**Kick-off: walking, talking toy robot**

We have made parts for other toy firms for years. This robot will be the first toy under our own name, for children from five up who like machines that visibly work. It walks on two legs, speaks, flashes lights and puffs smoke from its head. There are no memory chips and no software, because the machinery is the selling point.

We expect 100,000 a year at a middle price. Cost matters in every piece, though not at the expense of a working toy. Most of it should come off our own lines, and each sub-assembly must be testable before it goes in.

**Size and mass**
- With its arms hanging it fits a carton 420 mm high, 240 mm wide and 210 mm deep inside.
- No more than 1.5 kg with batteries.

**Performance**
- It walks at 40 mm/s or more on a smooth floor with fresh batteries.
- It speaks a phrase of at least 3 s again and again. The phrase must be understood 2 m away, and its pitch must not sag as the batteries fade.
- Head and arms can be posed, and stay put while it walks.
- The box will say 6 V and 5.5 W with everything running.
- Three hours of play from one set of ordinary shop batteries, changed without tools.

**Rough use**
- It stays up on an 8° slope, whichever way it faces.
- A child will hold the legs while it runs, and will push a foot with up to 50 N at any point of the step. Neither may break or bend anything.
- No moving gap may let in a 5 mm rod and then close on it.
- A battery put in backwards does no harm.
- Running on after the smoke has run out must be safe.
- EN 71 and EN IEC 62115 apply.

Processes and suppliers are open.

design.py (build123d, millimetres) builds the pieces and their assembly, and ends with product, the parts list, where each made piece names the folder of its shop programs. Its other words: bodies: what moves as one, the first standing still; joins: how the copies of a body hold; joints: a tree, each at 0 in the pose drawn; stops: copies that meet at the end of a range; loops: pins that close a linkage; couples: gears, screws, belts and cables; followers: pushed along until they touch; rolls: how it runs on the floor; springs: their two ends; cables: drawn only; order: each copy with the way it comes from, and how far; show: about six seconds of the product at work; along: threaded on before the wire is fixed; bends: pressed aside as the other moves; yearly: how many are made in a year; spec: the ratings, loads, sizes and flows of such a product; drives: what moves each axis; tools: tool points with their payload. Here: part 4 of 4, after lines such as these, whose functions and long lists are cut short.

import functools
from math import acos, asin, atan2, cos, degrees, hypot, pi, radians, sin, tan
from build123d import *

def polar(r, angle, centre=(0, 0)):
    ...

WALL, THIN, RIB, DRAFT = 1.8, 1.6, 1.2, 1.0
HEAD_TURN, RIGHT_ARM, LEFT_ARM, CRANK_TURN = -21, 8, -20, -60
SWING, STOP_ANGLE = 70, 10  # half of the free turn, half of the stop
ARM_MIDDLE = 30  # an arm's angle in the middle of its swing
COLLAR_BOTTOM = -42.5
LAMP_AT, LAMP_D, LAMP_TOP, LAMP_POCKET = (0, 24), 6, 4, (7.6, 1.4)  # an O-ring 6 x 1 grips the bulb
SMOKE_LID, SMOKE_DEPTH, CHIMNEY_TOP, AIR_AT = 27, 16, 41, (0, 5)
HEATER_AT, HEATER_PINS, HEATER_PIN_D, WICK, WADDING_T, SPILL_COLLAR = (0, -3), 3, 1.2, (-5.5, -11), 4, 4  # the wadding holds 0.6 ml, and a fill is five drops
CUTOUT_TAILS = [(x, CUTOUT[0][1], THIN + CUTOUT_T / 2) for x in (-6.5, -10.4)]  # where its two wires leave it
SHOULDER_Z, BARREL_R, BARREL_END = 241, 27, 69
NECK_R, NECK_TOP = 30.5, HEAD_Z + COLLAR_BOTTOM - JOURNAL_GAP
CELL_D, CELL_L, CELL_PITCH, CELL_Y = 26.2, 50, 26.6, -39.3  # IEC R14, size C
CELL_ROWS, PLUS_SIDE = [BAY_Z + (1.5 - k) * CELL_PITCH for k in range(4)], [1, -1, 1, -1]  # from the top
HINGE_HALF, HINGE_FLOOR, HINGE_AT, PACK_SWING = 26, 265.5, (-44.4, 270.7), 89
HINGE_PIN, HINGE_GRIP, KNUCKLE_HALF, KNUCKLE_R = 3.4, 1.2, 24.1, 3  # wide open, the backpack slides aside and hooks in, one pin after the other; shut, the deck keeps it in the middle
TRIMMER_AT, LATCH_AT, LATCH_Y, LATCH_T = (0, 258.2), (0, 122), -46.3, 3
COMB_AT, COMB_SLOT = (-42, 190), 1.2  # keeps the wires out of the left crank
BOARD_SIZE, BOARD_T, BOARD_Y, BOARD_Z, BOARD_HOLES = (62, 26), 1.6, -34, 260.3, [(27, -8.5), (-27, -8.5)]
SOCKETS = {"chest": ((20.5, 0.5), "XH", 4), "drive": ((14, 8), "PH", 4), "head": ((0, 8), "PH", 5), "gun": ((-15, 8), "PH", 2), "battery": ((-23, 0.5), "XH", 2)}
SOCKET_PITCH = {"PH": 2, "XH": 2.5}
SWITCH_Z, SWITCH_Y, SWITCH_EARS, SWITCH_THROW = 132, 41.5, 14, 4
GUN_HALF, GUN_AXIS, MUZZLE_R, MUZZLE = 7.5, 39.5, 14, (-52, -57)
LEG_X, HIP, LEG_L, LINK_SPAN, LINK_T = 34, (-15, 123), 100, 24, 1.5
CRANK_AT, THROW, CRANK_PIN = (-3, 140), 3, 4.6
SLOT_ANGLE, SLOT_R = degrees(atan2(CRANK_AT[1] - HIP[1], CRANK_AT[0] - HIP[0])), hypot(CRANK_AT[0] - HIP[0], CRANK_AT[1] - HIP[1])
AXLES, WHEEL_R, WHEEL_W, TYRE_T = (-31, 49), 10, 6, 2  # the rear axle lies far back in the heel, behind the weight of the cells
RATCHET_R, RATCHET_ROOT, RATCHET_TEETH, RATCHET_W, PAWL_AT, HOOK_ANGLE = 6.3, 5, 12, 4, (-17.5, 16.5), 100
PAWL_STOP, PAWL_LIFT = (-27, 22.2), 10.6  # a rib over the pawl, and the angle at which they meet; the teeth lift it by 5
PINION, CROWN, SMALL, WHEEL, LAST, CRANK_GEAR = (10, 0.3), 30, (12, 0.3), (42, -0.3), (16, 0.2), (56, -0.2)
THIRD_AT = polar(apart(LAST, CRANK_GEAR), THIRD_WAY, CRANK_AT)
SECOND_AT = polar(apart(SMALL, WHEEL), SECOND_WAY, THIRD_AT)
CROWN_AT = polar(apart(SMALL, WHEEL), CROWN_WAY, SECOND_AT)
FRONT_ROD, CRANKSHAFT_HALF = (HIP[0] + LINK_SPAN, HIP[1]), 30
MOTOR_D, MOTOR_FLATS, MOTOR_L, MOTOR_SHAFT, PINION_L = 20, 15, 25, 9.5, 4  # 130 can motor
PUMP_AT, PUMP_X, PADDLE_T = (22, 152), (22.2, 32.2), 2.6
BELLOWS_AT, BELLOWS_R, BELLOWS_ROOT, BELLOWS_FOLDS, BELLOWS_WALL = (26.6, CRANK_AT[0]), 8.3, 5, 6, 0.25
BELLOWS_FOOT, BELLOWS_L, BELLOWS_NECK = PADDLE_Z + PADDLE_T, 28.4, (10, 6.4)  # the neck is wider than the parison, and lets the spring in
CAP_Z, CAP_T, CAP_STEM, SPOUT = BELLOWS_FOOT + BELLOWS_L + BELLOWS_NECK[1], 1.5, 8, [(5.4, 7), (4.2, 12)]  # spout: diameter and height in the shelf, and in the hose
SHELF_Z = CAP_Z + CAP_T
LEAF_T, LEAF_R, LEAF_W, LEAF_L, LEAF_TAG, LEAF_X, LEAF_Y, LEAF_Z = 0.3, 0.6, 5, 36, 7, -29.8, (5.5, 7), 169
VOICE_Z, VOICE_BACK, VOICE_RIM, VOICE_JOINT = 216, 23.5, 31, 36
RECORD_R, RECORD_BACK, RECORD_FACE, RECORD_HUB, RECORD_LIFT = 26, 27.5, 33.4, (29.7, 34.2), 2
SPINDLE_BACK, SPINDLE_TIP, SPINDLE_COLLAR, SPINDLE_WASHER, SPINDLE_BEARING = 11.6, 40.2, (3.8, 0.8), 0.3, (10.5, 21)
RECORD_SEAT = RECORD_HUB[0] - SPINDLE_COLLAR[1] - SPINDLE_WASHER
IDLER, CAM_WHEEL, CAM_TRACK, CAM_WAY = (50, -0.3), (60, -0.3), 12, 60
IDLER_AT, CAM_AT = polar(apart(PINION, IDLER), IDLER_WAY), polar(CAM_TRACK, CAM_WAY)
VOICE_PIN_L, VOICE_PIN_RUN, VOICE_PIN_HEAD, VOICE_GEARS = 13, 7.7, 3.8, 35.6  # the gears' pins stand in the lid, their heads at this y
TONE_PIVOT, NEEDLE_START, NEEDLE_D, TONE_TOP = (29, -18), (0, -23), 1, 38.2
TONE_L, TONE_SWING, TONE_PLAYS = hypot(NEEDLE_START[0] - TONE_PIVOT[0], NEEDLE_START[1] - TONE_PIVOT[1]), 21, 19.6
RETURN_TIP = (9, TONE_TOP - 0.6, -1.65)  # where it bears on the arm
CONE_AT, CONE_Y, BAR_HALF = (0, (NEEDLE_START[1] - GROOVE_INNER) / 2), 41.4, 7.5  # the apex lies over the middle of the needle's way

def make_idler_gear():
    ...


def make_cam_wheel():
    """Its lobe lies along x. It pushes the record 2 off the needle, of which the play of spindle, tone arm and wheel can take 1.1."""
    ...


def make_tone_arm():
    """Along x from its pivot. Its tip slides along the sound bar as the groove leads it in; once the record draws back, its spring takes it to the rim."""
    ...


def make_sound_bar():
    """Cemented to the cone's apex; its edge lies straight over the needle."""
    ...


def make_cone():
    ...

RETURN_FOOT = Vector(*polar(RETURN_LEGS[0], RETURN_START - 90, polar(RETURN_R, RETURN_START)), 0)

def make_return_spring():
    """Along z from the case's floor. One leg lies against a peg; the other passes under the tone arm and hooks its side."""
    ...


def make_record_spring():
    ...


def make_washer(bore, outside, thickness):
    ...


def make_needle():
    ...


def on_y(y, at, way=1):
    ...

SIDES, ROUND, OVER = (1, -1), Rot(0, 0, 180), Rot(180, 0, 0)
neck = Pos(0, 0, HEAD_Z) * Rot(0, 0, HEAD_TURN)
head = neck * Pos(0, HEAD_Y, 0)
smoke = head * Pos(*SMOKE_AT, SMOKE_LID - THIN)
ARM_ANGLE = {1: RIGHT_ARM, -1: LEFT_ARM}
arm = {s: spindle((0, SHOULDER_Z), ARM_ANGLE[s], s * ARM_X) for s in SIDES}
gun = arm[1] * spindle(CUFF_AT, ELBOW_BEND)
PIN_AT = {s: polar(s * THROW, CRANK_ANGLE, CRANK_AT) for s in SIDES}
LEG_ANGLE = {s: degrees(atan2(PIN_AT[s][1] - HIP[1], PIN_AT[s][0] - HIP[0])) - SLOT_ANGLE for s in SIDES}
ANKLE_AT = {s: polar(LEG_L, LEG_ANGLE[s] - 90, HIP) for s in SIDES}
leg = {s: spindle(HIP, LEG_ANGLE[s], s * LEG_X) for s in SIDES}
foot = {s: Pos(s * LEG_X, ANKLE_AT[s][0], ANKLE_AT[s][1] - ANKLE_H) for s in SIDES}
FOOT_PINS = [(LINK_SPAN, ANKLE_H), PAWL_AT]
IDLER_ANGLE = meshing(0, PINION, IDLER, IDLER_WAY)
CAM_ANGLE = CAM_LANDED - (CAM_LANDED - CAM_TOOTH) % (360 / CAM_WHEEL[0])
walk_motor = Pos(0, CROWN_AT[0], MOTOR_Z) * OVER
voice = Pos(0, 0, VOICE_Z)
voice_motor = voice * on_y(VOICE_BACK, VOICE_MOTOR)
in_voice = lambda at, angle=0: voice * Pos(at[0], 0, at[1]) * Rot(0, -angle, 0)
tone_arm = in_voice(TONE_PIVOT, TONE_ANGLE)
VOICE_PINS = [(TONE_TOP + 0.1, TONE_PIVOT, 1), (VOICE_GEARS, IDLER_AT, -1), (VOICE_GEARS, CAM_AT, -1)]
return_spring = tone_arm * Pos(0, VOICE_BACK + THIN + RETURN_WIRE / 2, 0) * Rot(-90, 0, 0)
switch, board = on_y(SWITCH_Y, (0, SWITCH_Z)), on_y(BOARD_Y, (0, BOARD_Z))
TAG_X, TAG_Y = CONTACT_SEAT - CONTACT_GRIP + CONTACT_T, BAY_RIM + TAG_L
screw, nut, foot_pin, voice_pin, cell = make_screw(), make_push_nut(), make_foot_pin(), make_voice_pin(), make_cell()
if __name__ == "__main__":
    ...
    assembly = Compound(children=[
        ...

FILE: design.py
        voice * on_y(RECORD_SEAT, (0, 0)) * make_washer(2.2, 5, SPINDLE_WASHER),  # Spindle washer-1
        voice * on_y(SPINDLE_BEARING[1], (0, 0)) * make_record_spring(),  # Record spring-1
        in_voice(IDLER_AT, IDLER_ANGLE) * make_idler_gear(),  # Idler gear-1
        in_voice(CAM_AT, CAM_ANGLE) * make_cam_wheel(),  # Cam wheel-1
        *[voice * on_y(*place) * voice_pin for place in VOICE_PINS],  # Voice pin
        tone_arm * make_tone_arm(),  # Tone arm-1
        tone_arm * Pos(TONE_L, 0, 0) * make_needle(),  # Needle-1
        return_spring * make_return_spring(),  # Return spring-1
        in_voice(CONE_AT) * make_sound_bar(),  # Sound bar-1
        voice * on_y(CONE_Y, CONE_AT) * make_cone(),  # Cone-1
    ])


# ---- The product
X, Y, Z, LEFT, BACK, DOWN = [1, 0, 0], [0, 1, 0], [0, 0, 1], [-1, 0, 0], [0, -1, 0], [0, 0, -1]
HAND = {1: "right", -1: "left"}


def copies(name, *numbers):
    return [f"{name}-{n}" for n in numbers]


def ones(*names):
    return [f"{name}-1" for name in names]


def own(name, s, each=1):
    """The copies on one side; the right ones come first."""
    return copies(name, *(k + 1 + each * (s < 0) for k in range(each)))


def point(place, *at):
    return list((place * Pos(*at)).position)


def way(place, *along):
    return list(Vector(point(place, *along)) - place.position)


def made(material, finish, *names, **more):
    return {name: {"folder": name.lower().replace(" ", "_"), "material": material, "finish": finish, **more} for name in names}


def bought(what, material, finish, grams, *names, **more):
    return {name: {"bought": what, "material": material, "finish": finish, "grams": grams, **more} for name in names}


def hinge(name, on, moves, at, axis=X, **more):
    return {"name": name, "type": "hinge", "on": on, "moves": moves, "at": list(at), "axis": axis, **more}


def put(what, along=None, travel=40, **more):
    return {"put": [what] if isinstance(what, str) else what, **({"from": list(along), "travel": travel} if along else {}), **more}


def group(name, *steps):
    return {"group": name, "steps": list(steps)}


SILVER, GOLD, RED, ACETAL = "#c9cbce paint", "gold", "#b8141a plastic", "acetal (POM)"
SCREWS = ["Latch", "Torso", "Board", "Switch", "Helmet", "Arm", "Foot", "Gearbox", "Mounting", "Leaf", "Lid", "Voice"]
PIECES = {
    **made("ABS", SILVER, "Rear torso", "Front torso", "Backpack", "Helmet top", "Helmet bottom", "Low stud", "Tall stud", "Ear cover", "Sole"),
    **made("ABS", SILVER, *(f"{hand} {half} {limb}" for hand in ("Right", "Left") for half in ("outer", "inner") for limb in ("arm", "leg"))),
    **made("ABS", GOLD, "Ear dome", "Ear fins", "Gun right", "Gun left", "Foot upper"),
    **made("ABS", RED, "Front belt", "Right belt end", "Left belt end", "Head band", "Mouth", "Shoulder band", "Ribbed plate", "Arm sleeve"),
    **made("PS", "#8c0d14 plastic", "Visor", "Gun lens"),
    **made("ABS", "black plastic", "Latch"),
    **made("ABS", "#e4e0d0 plastic", "Retainer", "Gearbox left", "Gearbox right", "Voice case", "Voice lid", "Tone arm", "Sound bar", "Bellows cap"),
    **made("PS", "#2f6fb0 plastic", "Record"),
    **made("PA6-GF30", "black plastic", "Smoke chamber", "Smoke lid"),
    **made(ACETAL, "white plastic", "Motor pinion", "Crown gear", "Second gear", "Third gear", "Crank gear", "Clutch hub", "Idler gear", "Cam wheel", "Crank"),
    **made(ACETAL, "white plastic", "Pump lever", "Ratchet", "Pawl", "Motor pulley"),
    **made(ACETAL, "black plastic", "Front wheel", "Rear wheel"),
    **made("rubber NR", "black rubber", "Tyre"),
    **made("LDPE", "white plastic", "Bellows", flexible=True),
    **made("PET", "clear", "Cone", flexible=True),
    **made("steel HC420LA", "zinc steel", "Leg lever"),  # the rail beside its slot sees 270 MPa
    **made("steel DC01", "zinc steel", "Leg link", "Foot frame"),
    **made("phosphor bronze", "phosphor bronze", "Minus leaf", "Lamp leaf", flexible=True),
    **made("brass C260", "nickel", "Plus plate", flexible=True),
    **made("cold-heading steel C10C", "zinc steel", "Axle", "Foot pin", "Ankle pin", "Gear shaft", "Voice pin", "Pump pin", "Spindle"),
    **made("brass C260", "brass", "Crank roller"),
    **made("bolt steel 23MnB4", "zinc steel", "Hip rod", "Link rod", "Crankshaft"),
    **made("spring steel", "steel", "Clutch spring", "Record spring", "Pump spring"),
    **made("spring steel", "steel", "Return spring", flexible=True),
    **made("FR4", "#1c6b34 plastic", "Board"),
    **{f"{name} screw": {"bought": "TAPPING 2.6x8"} for name in SCREWS},
    **{f"{name} screw": {"bought": "TAPPING 2.6x10"} for name in ("Smoke", "Retainer", "Leg")},
    "Keel screw": {"bought": "TAPPING 2.6x12"},
    "Latch ring": {"bought": "ORING 5x1"},
    "Latch washer": {"bought": "ISO7089 M3"},
    "Bulb ring": {"bought": "ORING 6x1"},
    "Smoke seal": {"bought": "ORING 17x1", "material": "rubber NBR"},
    "Friction ring": {"bought": "ORING 24x1.5"},
    "Clutch washer": {"bought": "ISO7089 M4"},
    "Spindle washer": {"bought": "ISO7089 M2"},
    **{name: {"bought": "DIN6799 3.2"} for name in ("Hip clip", "Clutch clip")},
    **bought("glass-fibre wadding 16 x 4", "felt", "white felt", 0.1, "Smoke wadding"),
    "Gun lamp": {"bought": "LED 5", "finish": "red plastic"},
    **bought("push nut for 3 mm shaft", "spring steel", "blackened steel", 0.1, "Foot nut", flexible=True),
    **bought("alkaline cell LR14 (C) 1.5 V", "steel", "#2a2a2e paint", 66, "Cell"),
    **bought("DC motor 130, 6 V 2 W, 9000 rpm, knurled shaft", "steel", "zinc steel", 12, "Walk motor"),
    **bought("DC motor 130, 6 V 2 W, 9000 rpm, knurled shaft", "steel", "copper", 6, "Walk rotor"),
    **bought("DC motor 130, 3 V 0.5 W, 4800 rpm, knurled shaft", "steel", "zinc steel", 12, "Voice motor"),
    **bought("DC motor 130, 3 V 0.5 W, 4800 rpm, knurled shaft", "steel", "copper", 6, "Voice rotor"),
    **bought("slide switch SPST 30 V 3 A, with detent", "steel", "zinc steel", 3, "Switch"),
    **bought("slide switch SPST 30 V 3 A, with detent", "PA6", "black plastic", 0.5, "Switch slider"),
    **bought("wire-ended bulb 6 V 0.6 W", "glass", "clear", 1, "Visor bulb"),
    **bought("smoke element 6 V 1.5 W, resistance wire on a glass-fibre wick", "glass", "white plastic", 0.6, "Smoke heater"),
    **bought("bimetal thermal cut-out 75 C, self-resetting, 20 x 7.5 x 3.8", "steel", "zinc steel", 2, "Smoke cutout"),
    **bought("gramophone needle 1 mm, hardened", "steel", "steel", 0.02, "Needle"),
    **bought("square drive belt 1.2 x 155", "rubber", "black rubber", 0.3, "Drive belt"),  # stretched by 9%
}

BODIES = {
    "torso": ["Rear torso-1"],
    "backpack": ["Backpack-1"],
    "latch": ["Latch-1"],
    "slider": ["Switch slider-1"],
    "head": [
        *ones("Helmet top", "Helmet bottom", "Visor", "Mouth", "Head band", "Low stud", "Tall stud", "Visor bulb", "Bulb ring", "Smoke chamber", "Smoke seal", "Smoke lid", "Smoke heater", "Smoke wadding", "Smoke cutout", "Friction ring", "Retainer"),
        *(copy for name in ("Helmet screw", "Ear dome", "Ear fins", "Ear cover", "Smoke screw", "Retainer screw") for copy in copies(name, 1, 2)),
    ],
    "crank": [*ones("Crankshaft", "Clutch hub", "Crank gear", "Clutch spring", "Clutch washer", "Clutch clip"), *copies("Crank", 1, 2), *copies("Crank roller", 1, 2)],  # the gear slips if a leg is held, and the rollers turn on their pins
    "third gear": ["Third gear-1"],
    "second gear": ["Second gear-1"],
    "crown gear": ["Crown gear-1"],
    "walk rotor": ones("Walk rotor", "Motor pinion"),
    "pump lever": ["Pump lever-1"],
    "voice rotor": ones("Voice rotor", "Motor pulley"),
    "record": [*ones("Record", "Spindle", "Spindle washer"), "Motor pinion-2"],
    "idler gear": ["Idler gear-1"],
    "cam wheel": ["Cam wheel-1"],
    "tone arm": ones("Tone arm", "Needle"),
}

JOINS = [
    *([copy, "Rear torso-1", "clamp"] for name in ("Plus plate", "Minus leaf") for copy in copies(name, 1, 2, 3, 4)),
    *([*ones(a, b), "glue"] for a, b in (
        ("Front belt", "Front torso"), ("Right belt end", "Rear torso"), ("Left belt end", "Rear torso"),
        ("Visor", "Helmet top"), ("Mouth", "Helmet bottom"), ("Head band", "Helmet top"), ("Low stud", "Head band"), ("Tall stud", "Head band"),
        ("Arm sleeve", "Right outer arm"), ("Gun right", "Gun left"), ("Gun lens", "Gun left"), ("Gun lamp", "Gun lens"),
        ("Cone", "Voice lid"), ("Sound bar", "Cone"), ("Needle", "Tone arm"), ("Smoke heater", "Smoke lid"), ("Smoke cutout", "Smoke lid"),
    )),
    *([*ones(a, b), "press"] for a, b in (
        ("Visor bulb", "Bulb ring"), ("Bulb ring", "Helmet bottom"), ("Motor pinion", "Walk rotor"), ("Clutch hub", "Crankshaft"),
        ("Pump pin", "Gearbox right"), ("Voice motor", "Voice case"), ("Motor pulley", "Voice rotor"), ("Record", "Spindle"),
    )),
    *([copy, holder, "press"] for copy, holder in zip(copies("Voice pin", 1, 2, 3), ones("Voice case", "Voice lid", "Voice lid"))),
    ["Motor pinion-2", "Spindle-1", "press"],
    *([copy, "Crankshaft-1", "press"] for copy in copies("Crank", 1, 2)),
    ["Clutch clip-1", "Crankshaft-1", "snap"],
    ["Bellows cap-1", "Bellows-1", "snap"],
    *([copy, holder, "snap"] for copy, holder in zip(copies("Hip clip", 1, 2, 3, 4), ones("Hip rod", "Hip rod", "Link rod", "Link rod"))),
    *([f"Foot nut-{k}", f"Foot pin-{k}", "press"] for k in range(1, 5)),
]

JOINTS = [
    hinge("crank", "torso", "crank", (0, *CRANK_AT)),
    hinge("neck", "torso", "head", (0, 0, NECK_TOP), Z, range=[-SWING - HEAD_TURN, SWING - HEAD_TURN], holds_by=["Friction ring-1", "Rear torso-1"]),
    *(hinge(name, "torso", name, (0, *at)) for name, at in (("third gear", THIRD_AT), ("second gear", SECOND_AT), ("crown gear", CROWN_AT))),
    *(hinge(name, "torso", name, point(in_voice(at), 0, VOICE_GEARS + VOICE_PIN_RUN / 2, 0), Y) for name, at in (("idler gear", IDLER_AT), ("cam wheel", CAM_AT))),
    hinge("walk rotor", "torso", "walk rotor", walk_motor.position, Z),
    hinge("pump", "torso", "pump lever", (BELLOWS_AT[0], *PUMP_AT), range=[-15.5, 0]),
    {"name": "record", "type": "turn-slide", "on": "torso", "moves": "record", "at": [0, SPINDLE_BEARING[1], VOICE_Z], "axis": Y, "range": {"slide": [-RECORD_LIFT, 0]}},
    hinge("voice rotor", "torso", "voice rotor", voice_motor.position, Y),
    hinge("tone arm", "torso", "tone arm", point(tone_arm, 0, TONE_TOP, 0), Y, range=[0, TONE_SWING], holds_by="load"),
    hinge("backpack", "torso", "backpack", (0, *HINGE_AT), LEFT, range=[0, PACK_SWING], after={"latch": 90}, holds_by="hand"),
    hinge("latch", "torso", "latch", (LATCH_AT[0], LATCH_Y, LATCH_AT[1]), Y, holds_by=["Latch ring-1", "Latch-1"]),
    {"name": "switch", "type": "slide", "on": "torso", "moves": "slider", "at": list(switch.position), "axis": LEFT, "range": [0, SWITCH_THROW], "holds_by": ones("Switch slider", "Switch")},
]
STOPS = [
    *({"joint": "neck", "at": end, "between": ["Retainer-1", "Rear torso-1"]} for end in JOINTS[1]["range"]),
    *({"joint": "tone arm", "at": end, "between": ones("Tone arm", "Voice case")} for end in (0, TONE_SWING)),
    {"joint": "backpack", "at": 0, "between": ones("Backpack", "Rear torso")},
    {"joint": "backpack", "at": PACK_SWING, "between": ones("Backpack", "Helmet bottom")},
    *({"joint": "switch", "at": end, "between": ones("Switch slider", "Switch")} for end in (0, SWITCH_THROW)),
]
FOLLOWERS = [
    {"joint": "pump", "between": ["Pump lever-1", "Crank-1"], "toward": 1},
    {"joint": "record.slide", "between": ones("Spindle", "Cam wheel"), "toward": 1},
]
STRIDE = degrees(asin(THROW / SLOT_R))
LOOPS, WHEELS, LIMBS = [], [], []

for s, hand in HAND.items():
    Hand, out, inward, lean = hand.title(), (s, 0, 0), (-s, 0, 0), way(leg[s], 0, 0, 1)
    outer_arm, inner_arm, outer_leg, inner_leg = (f"{Hand} {half} {limb}-1" for limb in ("arm", "leg") for half in ("outer", "inner"))
    ring, disc = (f"{name}-{2 if s > 0 else 3}" for name in ("Friction ring", "Retainer"))
    disc_screws = copies("Retainer screw", *((3, 4) if s > 0 else (5, 6)))
    band, plate, ear_top, fins, cover = (own(name, s)[0] for name in ("Shoulder band", "Ribbed plate", "Ear dome", "Ear fins", "Ear cover"))
    lever, link, ankle_pin, leg_screw = (own(name, s)[0] for name in ("Leg lever", "Leg link", "Ankle pin", "Leg screw"))
    upper, sole, frame, ratchet, pawl = (own(name, s)[0] for name in ("Foot upper", "Sole", "Foot frame", "Ratchet", "Pawl"))
    axles, rear, tyres, front, pins, nuts = (own(name, s, 2) for name in ("Axle", "Rear wheel", "Tyre", "Front wheel", "Foot pin", "Foot nut"))
    armed = ones("Arm sleeve", "Gun right", "Gun left", "Gun lens", "Gun lamp") if s > 0 else []
    BODIES |= {
        f"{hand} arm": [outer_arm, inner_arm, band, plate, ring, disc, *disc_screws, *own("Arm screw", s, 4), *armed],
        f"{hand} leg": [outer_leg, inner_leg, lever, leg_screw, ankle_pin],
        f"{hand} link": [link],
        f"{hand} foot": [frame, upper, sole, *own("Foot screw", s, 2), *pins, *nuts],
        f"{hand} rear wheels": [axles[0], ratchet, *rear, *tyres],
        f"{hand} front wheels": [axles[1], *front],
        f"{hand} pawl": [pawl],
    }
    JOINS += [
        [band, outer_arm, "glue"], [plate, inner_arm, "glue"], [ear_top, "Helmet top-1", "glue"], [fins, "Helmet bottom-1", "glue"], [cover, fins, "glue"],
        [ankle_pin, inner_leg, "press"], [ratchet, axles[0], "press"],
        *([a, b, "press"] for a, b in (*zip(tyres, rear), *((w, axles[0]) for w in rear), *((w, axles[1]) for w in front))),
    ]
    swing = [ARM_MIDDLE + end - ARM_ANGLE[s] for end in (-SWING, SWING)]
    stride = [end - LEG_ANGLE[s] for end in (-STRIDE, STRIDE)]
    JOINTS += [
        hinge(f"{hand} shoulder", "torso", f"{hand} arm", (s * BARREL_END, 0, SHOULDER_Z), range=swing, holds_by=[ring, "Rear torso-1"]),
        hinge(f"{hand} hip", "torso", f"{hand} leg", leg[s].position, range=stride),
        hinge(f"{hand} link", "torso", f"{hand} link", (s * LEG_X, *FRONT_ROD), range=stride),
        hinge(f"{hand} ankle", f"{hand} leg", f"{hand} foot", (s * LEG_X, *ANKLE_AT[s]), range=[-stride[1], -stride[0]]),
        *(hinge(f"{hand} {end} wheels", f"{hand} foot", f"{hand} {end} wheels", point(foot[s], 0, y, WHEEL_R), LEFT) for end, y in zip(("rear", "front"), AXLES)),
        hinge(f"{hand} pawl", f"{hand} foot", f"{hand} pawl", point(foot[s], 0, *PAWL_AT), range=[-PAWL_LIFT, 0.2]),
    ]
    STOPS += [{"joint": f"{hand} shoulder", "at": end, "between": [disc, "Rear torso-1"]} for end in swing]
    STOPS += [{"joint": f"{hand} pawl", "at": -PAWL_LIFT, "between": [pawl, upper]}]
    LOOPS += [
        {"type": "slot", "between": [f"{hand} leg", "crank"], "at": [s * LEG_X, *PIN_AT[s]], "axis": X, "along": [0, *polar(1, SLOT_ANGLE + LEG_ANGLE[s])]},
        {"between": [f"{hand} link", f"{hand} foot"], "at": point(foot[s], 0, *FOOT_PINS[0]), "axis": X},
    ]
    FOLLOWERS += [{"joint": f"{hand} pawl", "between": [pawl, ratchet], "toward": 1}]
    WHEELS += [[f"{hand} rear wheels", tyres[0]], [f"{hand} front wheels", front[0]]]
    LIMBS += [
        group(
            f"{hand} leg",
            put(frame), put(ratchet, Z), put(axles, X),
            put([rear[0], front[0]], X), put([rear[1], front[1]], LEFT), put(tyres[0], X), put(tyres[1], LEFT),
            put(pawl, Z), put(link, lean), put(pins, X), put(nuts, LEFT),
            put(upper, lean, 120), put(sole, DOWN), put(own("Foot screw", s, 2), DOWN),
            put(lever, lean, 140), put(inner_leg, inward, 70), put(outer_leg, out, 70), put(leg_screw, out), put(ankle_pin, out, 70),
        ),
        group(
            f"{hand} arm",
            put(inner_arm), *([put("@gun", out)] if s > 0 else []), put(outer_arm, out), put(own("Arm screw", s, 4), inward),
            *([put("Arm sleeve-1", out)] if s > 0 else []), put(band, out, 50), put(ring, inward), put(disc, inward), put(disc_screws, inward),
        ),
    ]

ORDER = [
    group("gun light", put("Gun lens-1"), put("Gun lamp-1", way(gun, 0, 0, -1))),
    group("gun", put("Gun left-1"), put("@gun light", X), put("Gun right-1", X)),
    *LIMBS,
    group("element", put("Smoke lid-1"), put("Smoke heater-1", DOWN), put("Smoke cutout-1", Z)),
    group("smoke unit", put("Smoke chamber-1"), put("Smoke wadding-1", Z), put("Smoke seal-1", Z), put("@element", Z)),
    group("crown", put("Helmet top-1"), put("Visor-1", path=[way(head, 0, -20, -20), [0, 0, -40]]), put("@smoke unit", DOWN, 60), put(copies("Smoke screw", 1, 2), DOWN)),
    group(
        "head",
        put("Helmet bottom-1"), put("Bulb ring-1", Z), put("Visor bulb-1", Z), put("Mouth-1", DOWN), put("@crown", Z, 60), put(copies("Helmet screw", 1, 2), DOWN, 80),
        put("Head band-1", Z), put(ones("Low stud", "Tall stud"), Z),
        *(put(own(name, s), way(head, s, 0, 0)) for s in SIDES for name in ("Ear dome", "Ear fins", "Ear cover")),
        put("Friction ring-1", DOWN), put("Retainer-1", DOWN), put(copies("Retainer screw", 1, 2), DOWN),
    ),
    group("clutch", put("Crankshaft-1"), *(put(copy, LEFT, 50) for copy in ones("Clutch hub", "Crank gear", "Clutch spring", "Clutch washer")), put("Clutch clip-1", BACK)),
    group("pump", put("Bellows-1"), put("Pump spring-1", Z), put("Bellows cap-1", Z)),
    group("walk motor", put(ones("Walk motor", "Walk rotor")), put("Motor pinion-1", DOWN)),
    group(
        "drive",
        put("Gearbox left-1"), put(copies("Gear shaft", 1, 2, 3), X), put("@clutch", X, 60), put("@walk motor", X),
        *(put(copy, X) for copy in ones("Crown gear", "Third gear", "Second gear")), put("Gearbox right-1", X, 50), put(copies("Gearbox screw", 1, 2, 3), X),
        put("Crank-1", X), put("Crank-2", LEFT), put("Pump lever-1", X), put("Pump pin-1", X), put("@pump", X), put("Crank roller-1", X), put("Crank roller-2", LEFT),
        *(put(copy, LEFT) for k in (1, 2) for copy in (f"Lamp leaf-{k}", f"Leaf screw-{k}")),
        put("@right leg", X, 60), put("@left leg", LEFT, 60), put(ones("Hip rod", "Link rod"), X, 120), put(copies("Hip clip", 1, 2), BACK), put(copies("Hip clip", 3, 4), Y),
    ),
    group("pickup", put("Tone arm-1"), put("Needle-1", BACK)),
    group("turntable", put("Spindle-1"), put("Record-1", Y), put("Motor pinion-2", Y)),
    group("sound box", put("Voice lid-1"), *(put(copy, BACK) for copy in ones("Cone", "Sound bar", "Cam wheel", "Idler gear")), put(copies("Voice pin", 2, 3), BACK)),
    group(
        "voice unit",
        put("Voice case-1"), put(ones("Voice motor", "Voice rotor"), BACK), *(put(copy, Y) for copy in ones("Motor pulley", "Record spring", "Spindle washer")), put("@turntable", Y),
        put("Drive belt-1", in_place="wound"), put("Return spring-1", Y), put("@pickup", Y), put("Voice pin-1", Y), put("@sound box", Y), put(copies("Lid screw", 1, 2, 3), Y),
    ),
    group(
        "chest",
        put("Front torso-1"), put("Front belt-1", Y, 70), put(ones("Switch", "Switch slider"), BACK, 60), put(copies("Switch screw", 1, 2), BACK),
        put("@voice unit", BACK, 70), put(copies("Voice screw", 1, 2, 3), BACK),
    ),
    put("Rear torso-1"), put(copies("Plus plate", 1, 2, 3, 4) + copies("Minus leaf", 1, 2, 3, 4), BACK, 50), put("Board-1", Y), put(copies("Board screw", 1, 2), Y),
    put("Right belt end-1", X), put("Left belt end-1", LEFT), put("@drive", Y, 100), put(copies("Mounting screw", 1, 2), Y, 60),
    *(put(f"@{name}", Y, 100) for name in ("right arm", "left arm", "head", "chest")), put([*copies("Torso screw", 1, 2, 3, 4), "Keel screw-1"], BACK, 60),
    *(put(own("Ribbed plate", s), path=[[-s * 3.5, 0, 0], way(arm[s], 0, 110, 0)]) for s in SIDES),
    put(copies("Cell", 1, 2, 3, 4), BACK), put("Backpack-1", turn={"at": [0, *HINGE_AT], "axis": LEFT, "angle": 85}, path=[[HINGE_GRIP + 0.1, 0, 0], [0, -60, 0]]),  # it swings in about the right pin
    *(put(copy, BACK) for copy in ones("Latch ring", "Latch", "Latch washer", "Latch screw")),
]


def cable(d, finish, stations):
    """Through stations (body, point), each time heading from the point before to the one after."""
    spots = [Vector(at) for _, at in stations]
    runs = [Vector(), *((b - a).normalized() for a, b in zip(spots, spots[1:])), Vector()]
    headings = [before + after for before, after in zip(runs, runs[1:])]
    return {"d": d, "finish": finish, "through": [[body, list(p), list(h.normalized())] for (body, _), p, h in zip(stations, spots, headings)]}


def on(body, place, *spots):
    return [(body, point(place, *at)) for at in spots]


def in_torso(*spots):
    return on("torso", Location(), *spots)


def socket_pin(socket, number):
    """Where a pin lies on the board."""
    (u, v), series, count = SOCKETS[socket]
    return u + (number - (count + 1) / 2) * SOCKET_PITCH[series], v


def leads(socket, pins, colour, route):
    """Two wires from two pins of a socket; route(k) gives the rest of the way, k being 1 for the first pin and -1 for the second."""
    plug = lambda number: on("torso", board, *((*socket_pin(socket, number), BOARD_T + up) for up in (0, 9)))
    return [cable(WIRE, f"{shade} plastic", plug(number) + route(k)) for number, k, shade in zip(pins, (1, -1), (colour, "black"))]


def service_loop(k):
    """Slack in the chest's four wires, which lie side by side: the chest is plugged in while it lies beside the back."""
    return [(-20.5 + 1.3 * k, y, z) for y, z in ((-12, 261), (10, 262), (18, 250), (10, 240), (-6, 246), (-16, 240), (-15, 228), (0, 226))]


def tag(s, row):
    return (s * TAG_X, TAG_Y - 2, CELL_ROWS[row])


def combed(y):
    return [(COMB_AT[0], y, COMB_AT[1] + dz) for dz in (5, 0, -5)]


def through_neck(x, y):
    return in_torso((x, y - 3, 267)) + on("head", neck, (x, y, COLLAR_BOTTOM - 8), (x, y, COLLAR_BOTTOM + 5))


WIRE, APART = 1.1, 0.6  # 26 AWG, and half the pitch of a pair
# Supply: four C cells in series, 6 V, about 1 A at work. Their leads end on J5; the resettable fuse F1 (1.5 A) and the slide switch on J1 lie in the plus
# side and cut everything. On the switched 6 V rail: the walking motor (J2, 0.4 A, 1.3 A stalled), the smoke element (J3, 0.25 A through its thermal cut-out), the visor's bulb (J3, 0.1 A),
# the gun's LED (J4, 20 mA through R1) and the voice motor (J1, 2.2 V, 0.14 A). The governor Q1, Q2 holds that motor's back voltage at 1.5 V, which is 300 rpm at the
# record, to 2% over the needle's drag and the life of the cells; the trimmer RV1 sets the pitch. Both lamps return through the leaf contacts (J2), which the
# left crank closes for a third of each turn. D1 trips the fuse on a reversed supply. There are no encoders, brakes or sensors.
# Each sub-assembly's wires end in a keyed JST plug of its own size, which is left out of its socket
CABLES = [
    *(cable(WIRE, "red plastic", in_torso(tag(s, row), *((s * 34, TAG_Y - 2, CELL_ROWS[row] - down) for down in (4, CELL_PITCH - 4)), tag(s, row + 1))) for row, s in enumerate((-1, 1, -1))),
    *leads("battery", (1, 2), "red", lambda k: in_torso((27 + k, -17, 257), (34 + k, -18, 245), *([(34.5, -19, 234), tag(1, 0)] if k > 0 else [(37, -22, 228), (37.5, -23, 168), (35, -21, 154), tag(1, 3)]))),
    *leads("chest", (3, 4), "red", lambda k: in_torso(*service_loop(k / 2 - 1), (-34, 10 + k, 222), (-45 + k, 12, 202), (-45 + k, 14, 165), (-32, 34 + k, 152), (-14, 42 + k, 148), (5 * k - 1, 39.5 + k * 1.5, 144), (5 * k, 35.5, 140))),
    *leads("chest", (1, 2), "blue", lambda k: in_torso(*service_loop(k / 2 + 1), (-24 + k, 8, 214), (-31 + k, -6, 204), (-33 + k, -13, 192), (-29 + k * 1.6, -10, 183)) + on("torso", voice_motor, (-k * 1.6, -7, -MOTOR_L - 2.5))),
    *leads("drive", (3, 4), "yellow", lambda k: in_torso((-24, -19 + k, 269), (-38 + k, -15, 256), (-42 + k, -11, 230), *combed(-9.5 - k * APART), (-40, 1 - 2 * k, 177), (-33, 6.2 - 3 * k, 176.6), (LEAF_X, LEAF_Y[k < 0] - k * LEAF_T, LEAF_Z + LEAF_TAG - 1.8))),
    *leads("drive", (1, 2), "red", lambda k: in_torso((-10 + k, -15, 262), (-4 + k, -6, 243), (k * 1.6, 2.9, 225)) + on("torso", walk_motor, (k * 1.6, -7, -MOTOR_L - 2.5))),
    *leads("head", (4, 5), "green", lambda k: in_torso((3.5 - k, -15, 262)) + through_neck(0.9 - k * APART, -2.5) + on("head", head, (1 - k, -13, -24), (-k * HEATER_PINS, -35, 2), (-k * HEATER_PINS, -38, 24))
           + on("head", smoke, *([(-6.5, -12.5, 3), CUTOUT_TAILS[0]] if k > 0 else [(HEATER_PINS, -12, 6.5), (HEATER_PINS, HEATER_AT[1], THIN + 4)]))),
    # From the cut-out to the element
    cable(WIRE, "green plastic", on("head", smoke, CUTOUT_TAILS[1], (-10.2, -10.5, 4.2), (-6.7, -13.2, 6.8), (-3.2, -9.5, 7), (-HEATER_PINS, HEATER_AT[1], THIN + 4))),
    *leads("head", (1, 2), "white", lambda k: in_torso((-3.5 - k, -15, 262)) + through_neck(-1.7 - k * APART, -2) + on("head", head, (-4 - k * APART, 4, -24), (-k * APART, 15, -11), (-k * APART, 22.6, -8.5), (-k * APART, 24, LAMP_TOP - 7))),
    *leads("gun", (1, 2), "orange", lambda k: in_torso((20 + k, -15, 264), (40, -6 + k * APART, 247), (54, k * APART, SHOULDER_Z))
           + on("right arm", arm[1], (-14, k * APART, 0), (-4, k * APART, -1), (4, 5 + k * APART, -12), (4, 10 + k * APART, -48), (2, 13 + k * APART, -68))
           + on("right arm", gun, (k * APART, 4, -8), (k * APART, 8, -24), (k * APART, 16, -30), (k * APART, 33, -30.5), (k, GUN_AXIS - 0.8, -28), (k, GUN_AXIS, -25))),
    # An air hose, 3.5 x 5 silicone, pushed over the spouts of cap and chamber; it carries no current
    cable(5, "white rubber", in_torso((*BELLOWS_AT, CAP_Z + SPOUT[1][1]), (*BELLOWS_AT, SHELF_Z + 22), (22, 3, 232), (3, 5, 257))
          + on("head", neck, (0, 1.2, COLLAR_BOTTOM - 10), (0, 1.2, COLLAR_BOTTOM + 4)) + on("head", smoke, (*AIR_AT, -SMOKE_DEPTH - 20), (*AIR_AT, -SMOKE_DEPTH - 6))),
]

product = {
    "name": "Toby, walking and talking toy robot",
    "yearly": 100000,
    "pieces": PIECES,
    "bodies": BODIES,
    "joins": JOINS,
    "joints": JOINTS,
    "stops": STOPS,
    "loops": LOOPS,
    "couples": [
        {"follows": "third gear", "drive": "crank", "ratio": -CRANK_GEAR[0] / LAST[0], "between": ones("Third gear", "Crank gear")},
        {"follows": "second gear", "drive": "third gear", "ratio": -WHEEL[0] / SMALL[0], "between": ones("Second gear", "Third gear")},
        {"follows": "crown gear", "drive": "second gear", "ratio": -WHEEL[0] / SMALL[0], "between": ones("Crown gear", "Second gear")},
        {"follows": "walk rotor", "drive": "crown gear", "ratio": -CROWN / PINION[0], "between": ones("Motor pinion", "Crown gear")},
        {"follows": "idler gear", "drive": "record.turn", "ratio": -PINION[0] / IDLER[0], "between": ["Idler gear-1", "Motor pinion-2"]},
        {"follows": "cam wheel", "drive": "idler gear", "ratio": -SMALL[0] / CAM_WHEEL[0], "between": ones("Cam wheel", "Idler gear")},
        {"follows": "voice rotor", "drive": "record.turn", "between": ones("Motor pulley", "Record"), "belt": "Drive belt-1"},
    ],
    "followers": FOLLOWERS,
    "bends": [[copy, "Crank-2"] for copy in copies("Lamp leaf", 1, 2)],  # the crank bends the first leaf, and that the second; they part between flashes
    "springs": [
        {"copy": "Return spring-1", "from": ["torso", point(return_spring, *RETURN_FOOT)], "to": ["tone arm", point(tone_arm, *RETURN_TIP)]},
        {"copy": "Bellows-1", "from": ["torso", [*BELLOWS_AT, CAP_Z]], "to": ["pump lever", [*BELLOWS_AT, BELLOWS_FOOT]]},
        {"copy": "Pump spring-1", "from": ["torso", [*BELLOWS_AT, CAP_Z - CAP_STEM]], "to": ["pump lever", [*BELLOWS_AT, BELLOWS_FOOT + BELLOWS_WALL]]},
        {"copy": "Record spring-1", "from": ["torso", point(voice, 0, SPINDLE_BEARING[1], 0)], "to": ["record", point(voice, 0, RECORD_SEAT, 0)]},
    ],
    "rolls": {"along": Y, "wheels": WHEELS},
    "cables": CABLES,
    "order": ORDER,
    "drives": [
        {"joint": "crank", "by": ones("Walk motor", "Walk rotor"), "rated": 0.1, "peak": 0.25, "speed": 360},
        {"joint": "record.turn", "by": ones("Voice motor", "Voice rotor"), "rated": 0.006, "peak": 0.012, "speed": 1800},  # the belt slips at the peak
    ],
    "tools": [{"on": "Gun right-1", "at": point(gun, 0, GUN_AXIS, MUZZLE[1]), "payload_kg": 0}],
    "show": [
        {"move": {"right shoulder": 65, "left shoulder": 45, "neck": 45}, "seconds": 1.2},
        {"move": {"switch": SWITCH_THROW, "neck": -HEAD_TURN}, "seconds": 0.6},
        {"light": True, "move": {"crank": 1440, "roll": 4 * 4 * LEG_L * THROW / SLOT_R, "record.turn": 20 * 360, "tone arm": TONE_PLAYS}, "seconds": 4, "steady": True},  # the lamps flash at each stride
        {"move": {"record.turn": 23 * 360}, "seconds": 0.6, "steady": True},  # the needle runs out, and the cam draws the record back
        {"move": {"record.turn": 23.5 * 360, "tone arm": 0}, "seconds": 0.1, "steady": True},
        {"move": {"record.turn": 25 * 360}, "seconds": 0.3, "steady": True},
        {"move": {"switch": 0, "right shoulder": 0, "left shoulder": 0, "neck": 0}, "seconds": 1},
    ],
    "spec": {"grams": 1220, "volts": 6, "watts": 5.5, "size": [None, None, 381], "hot": {"Smoke heater-1": 200}},
}
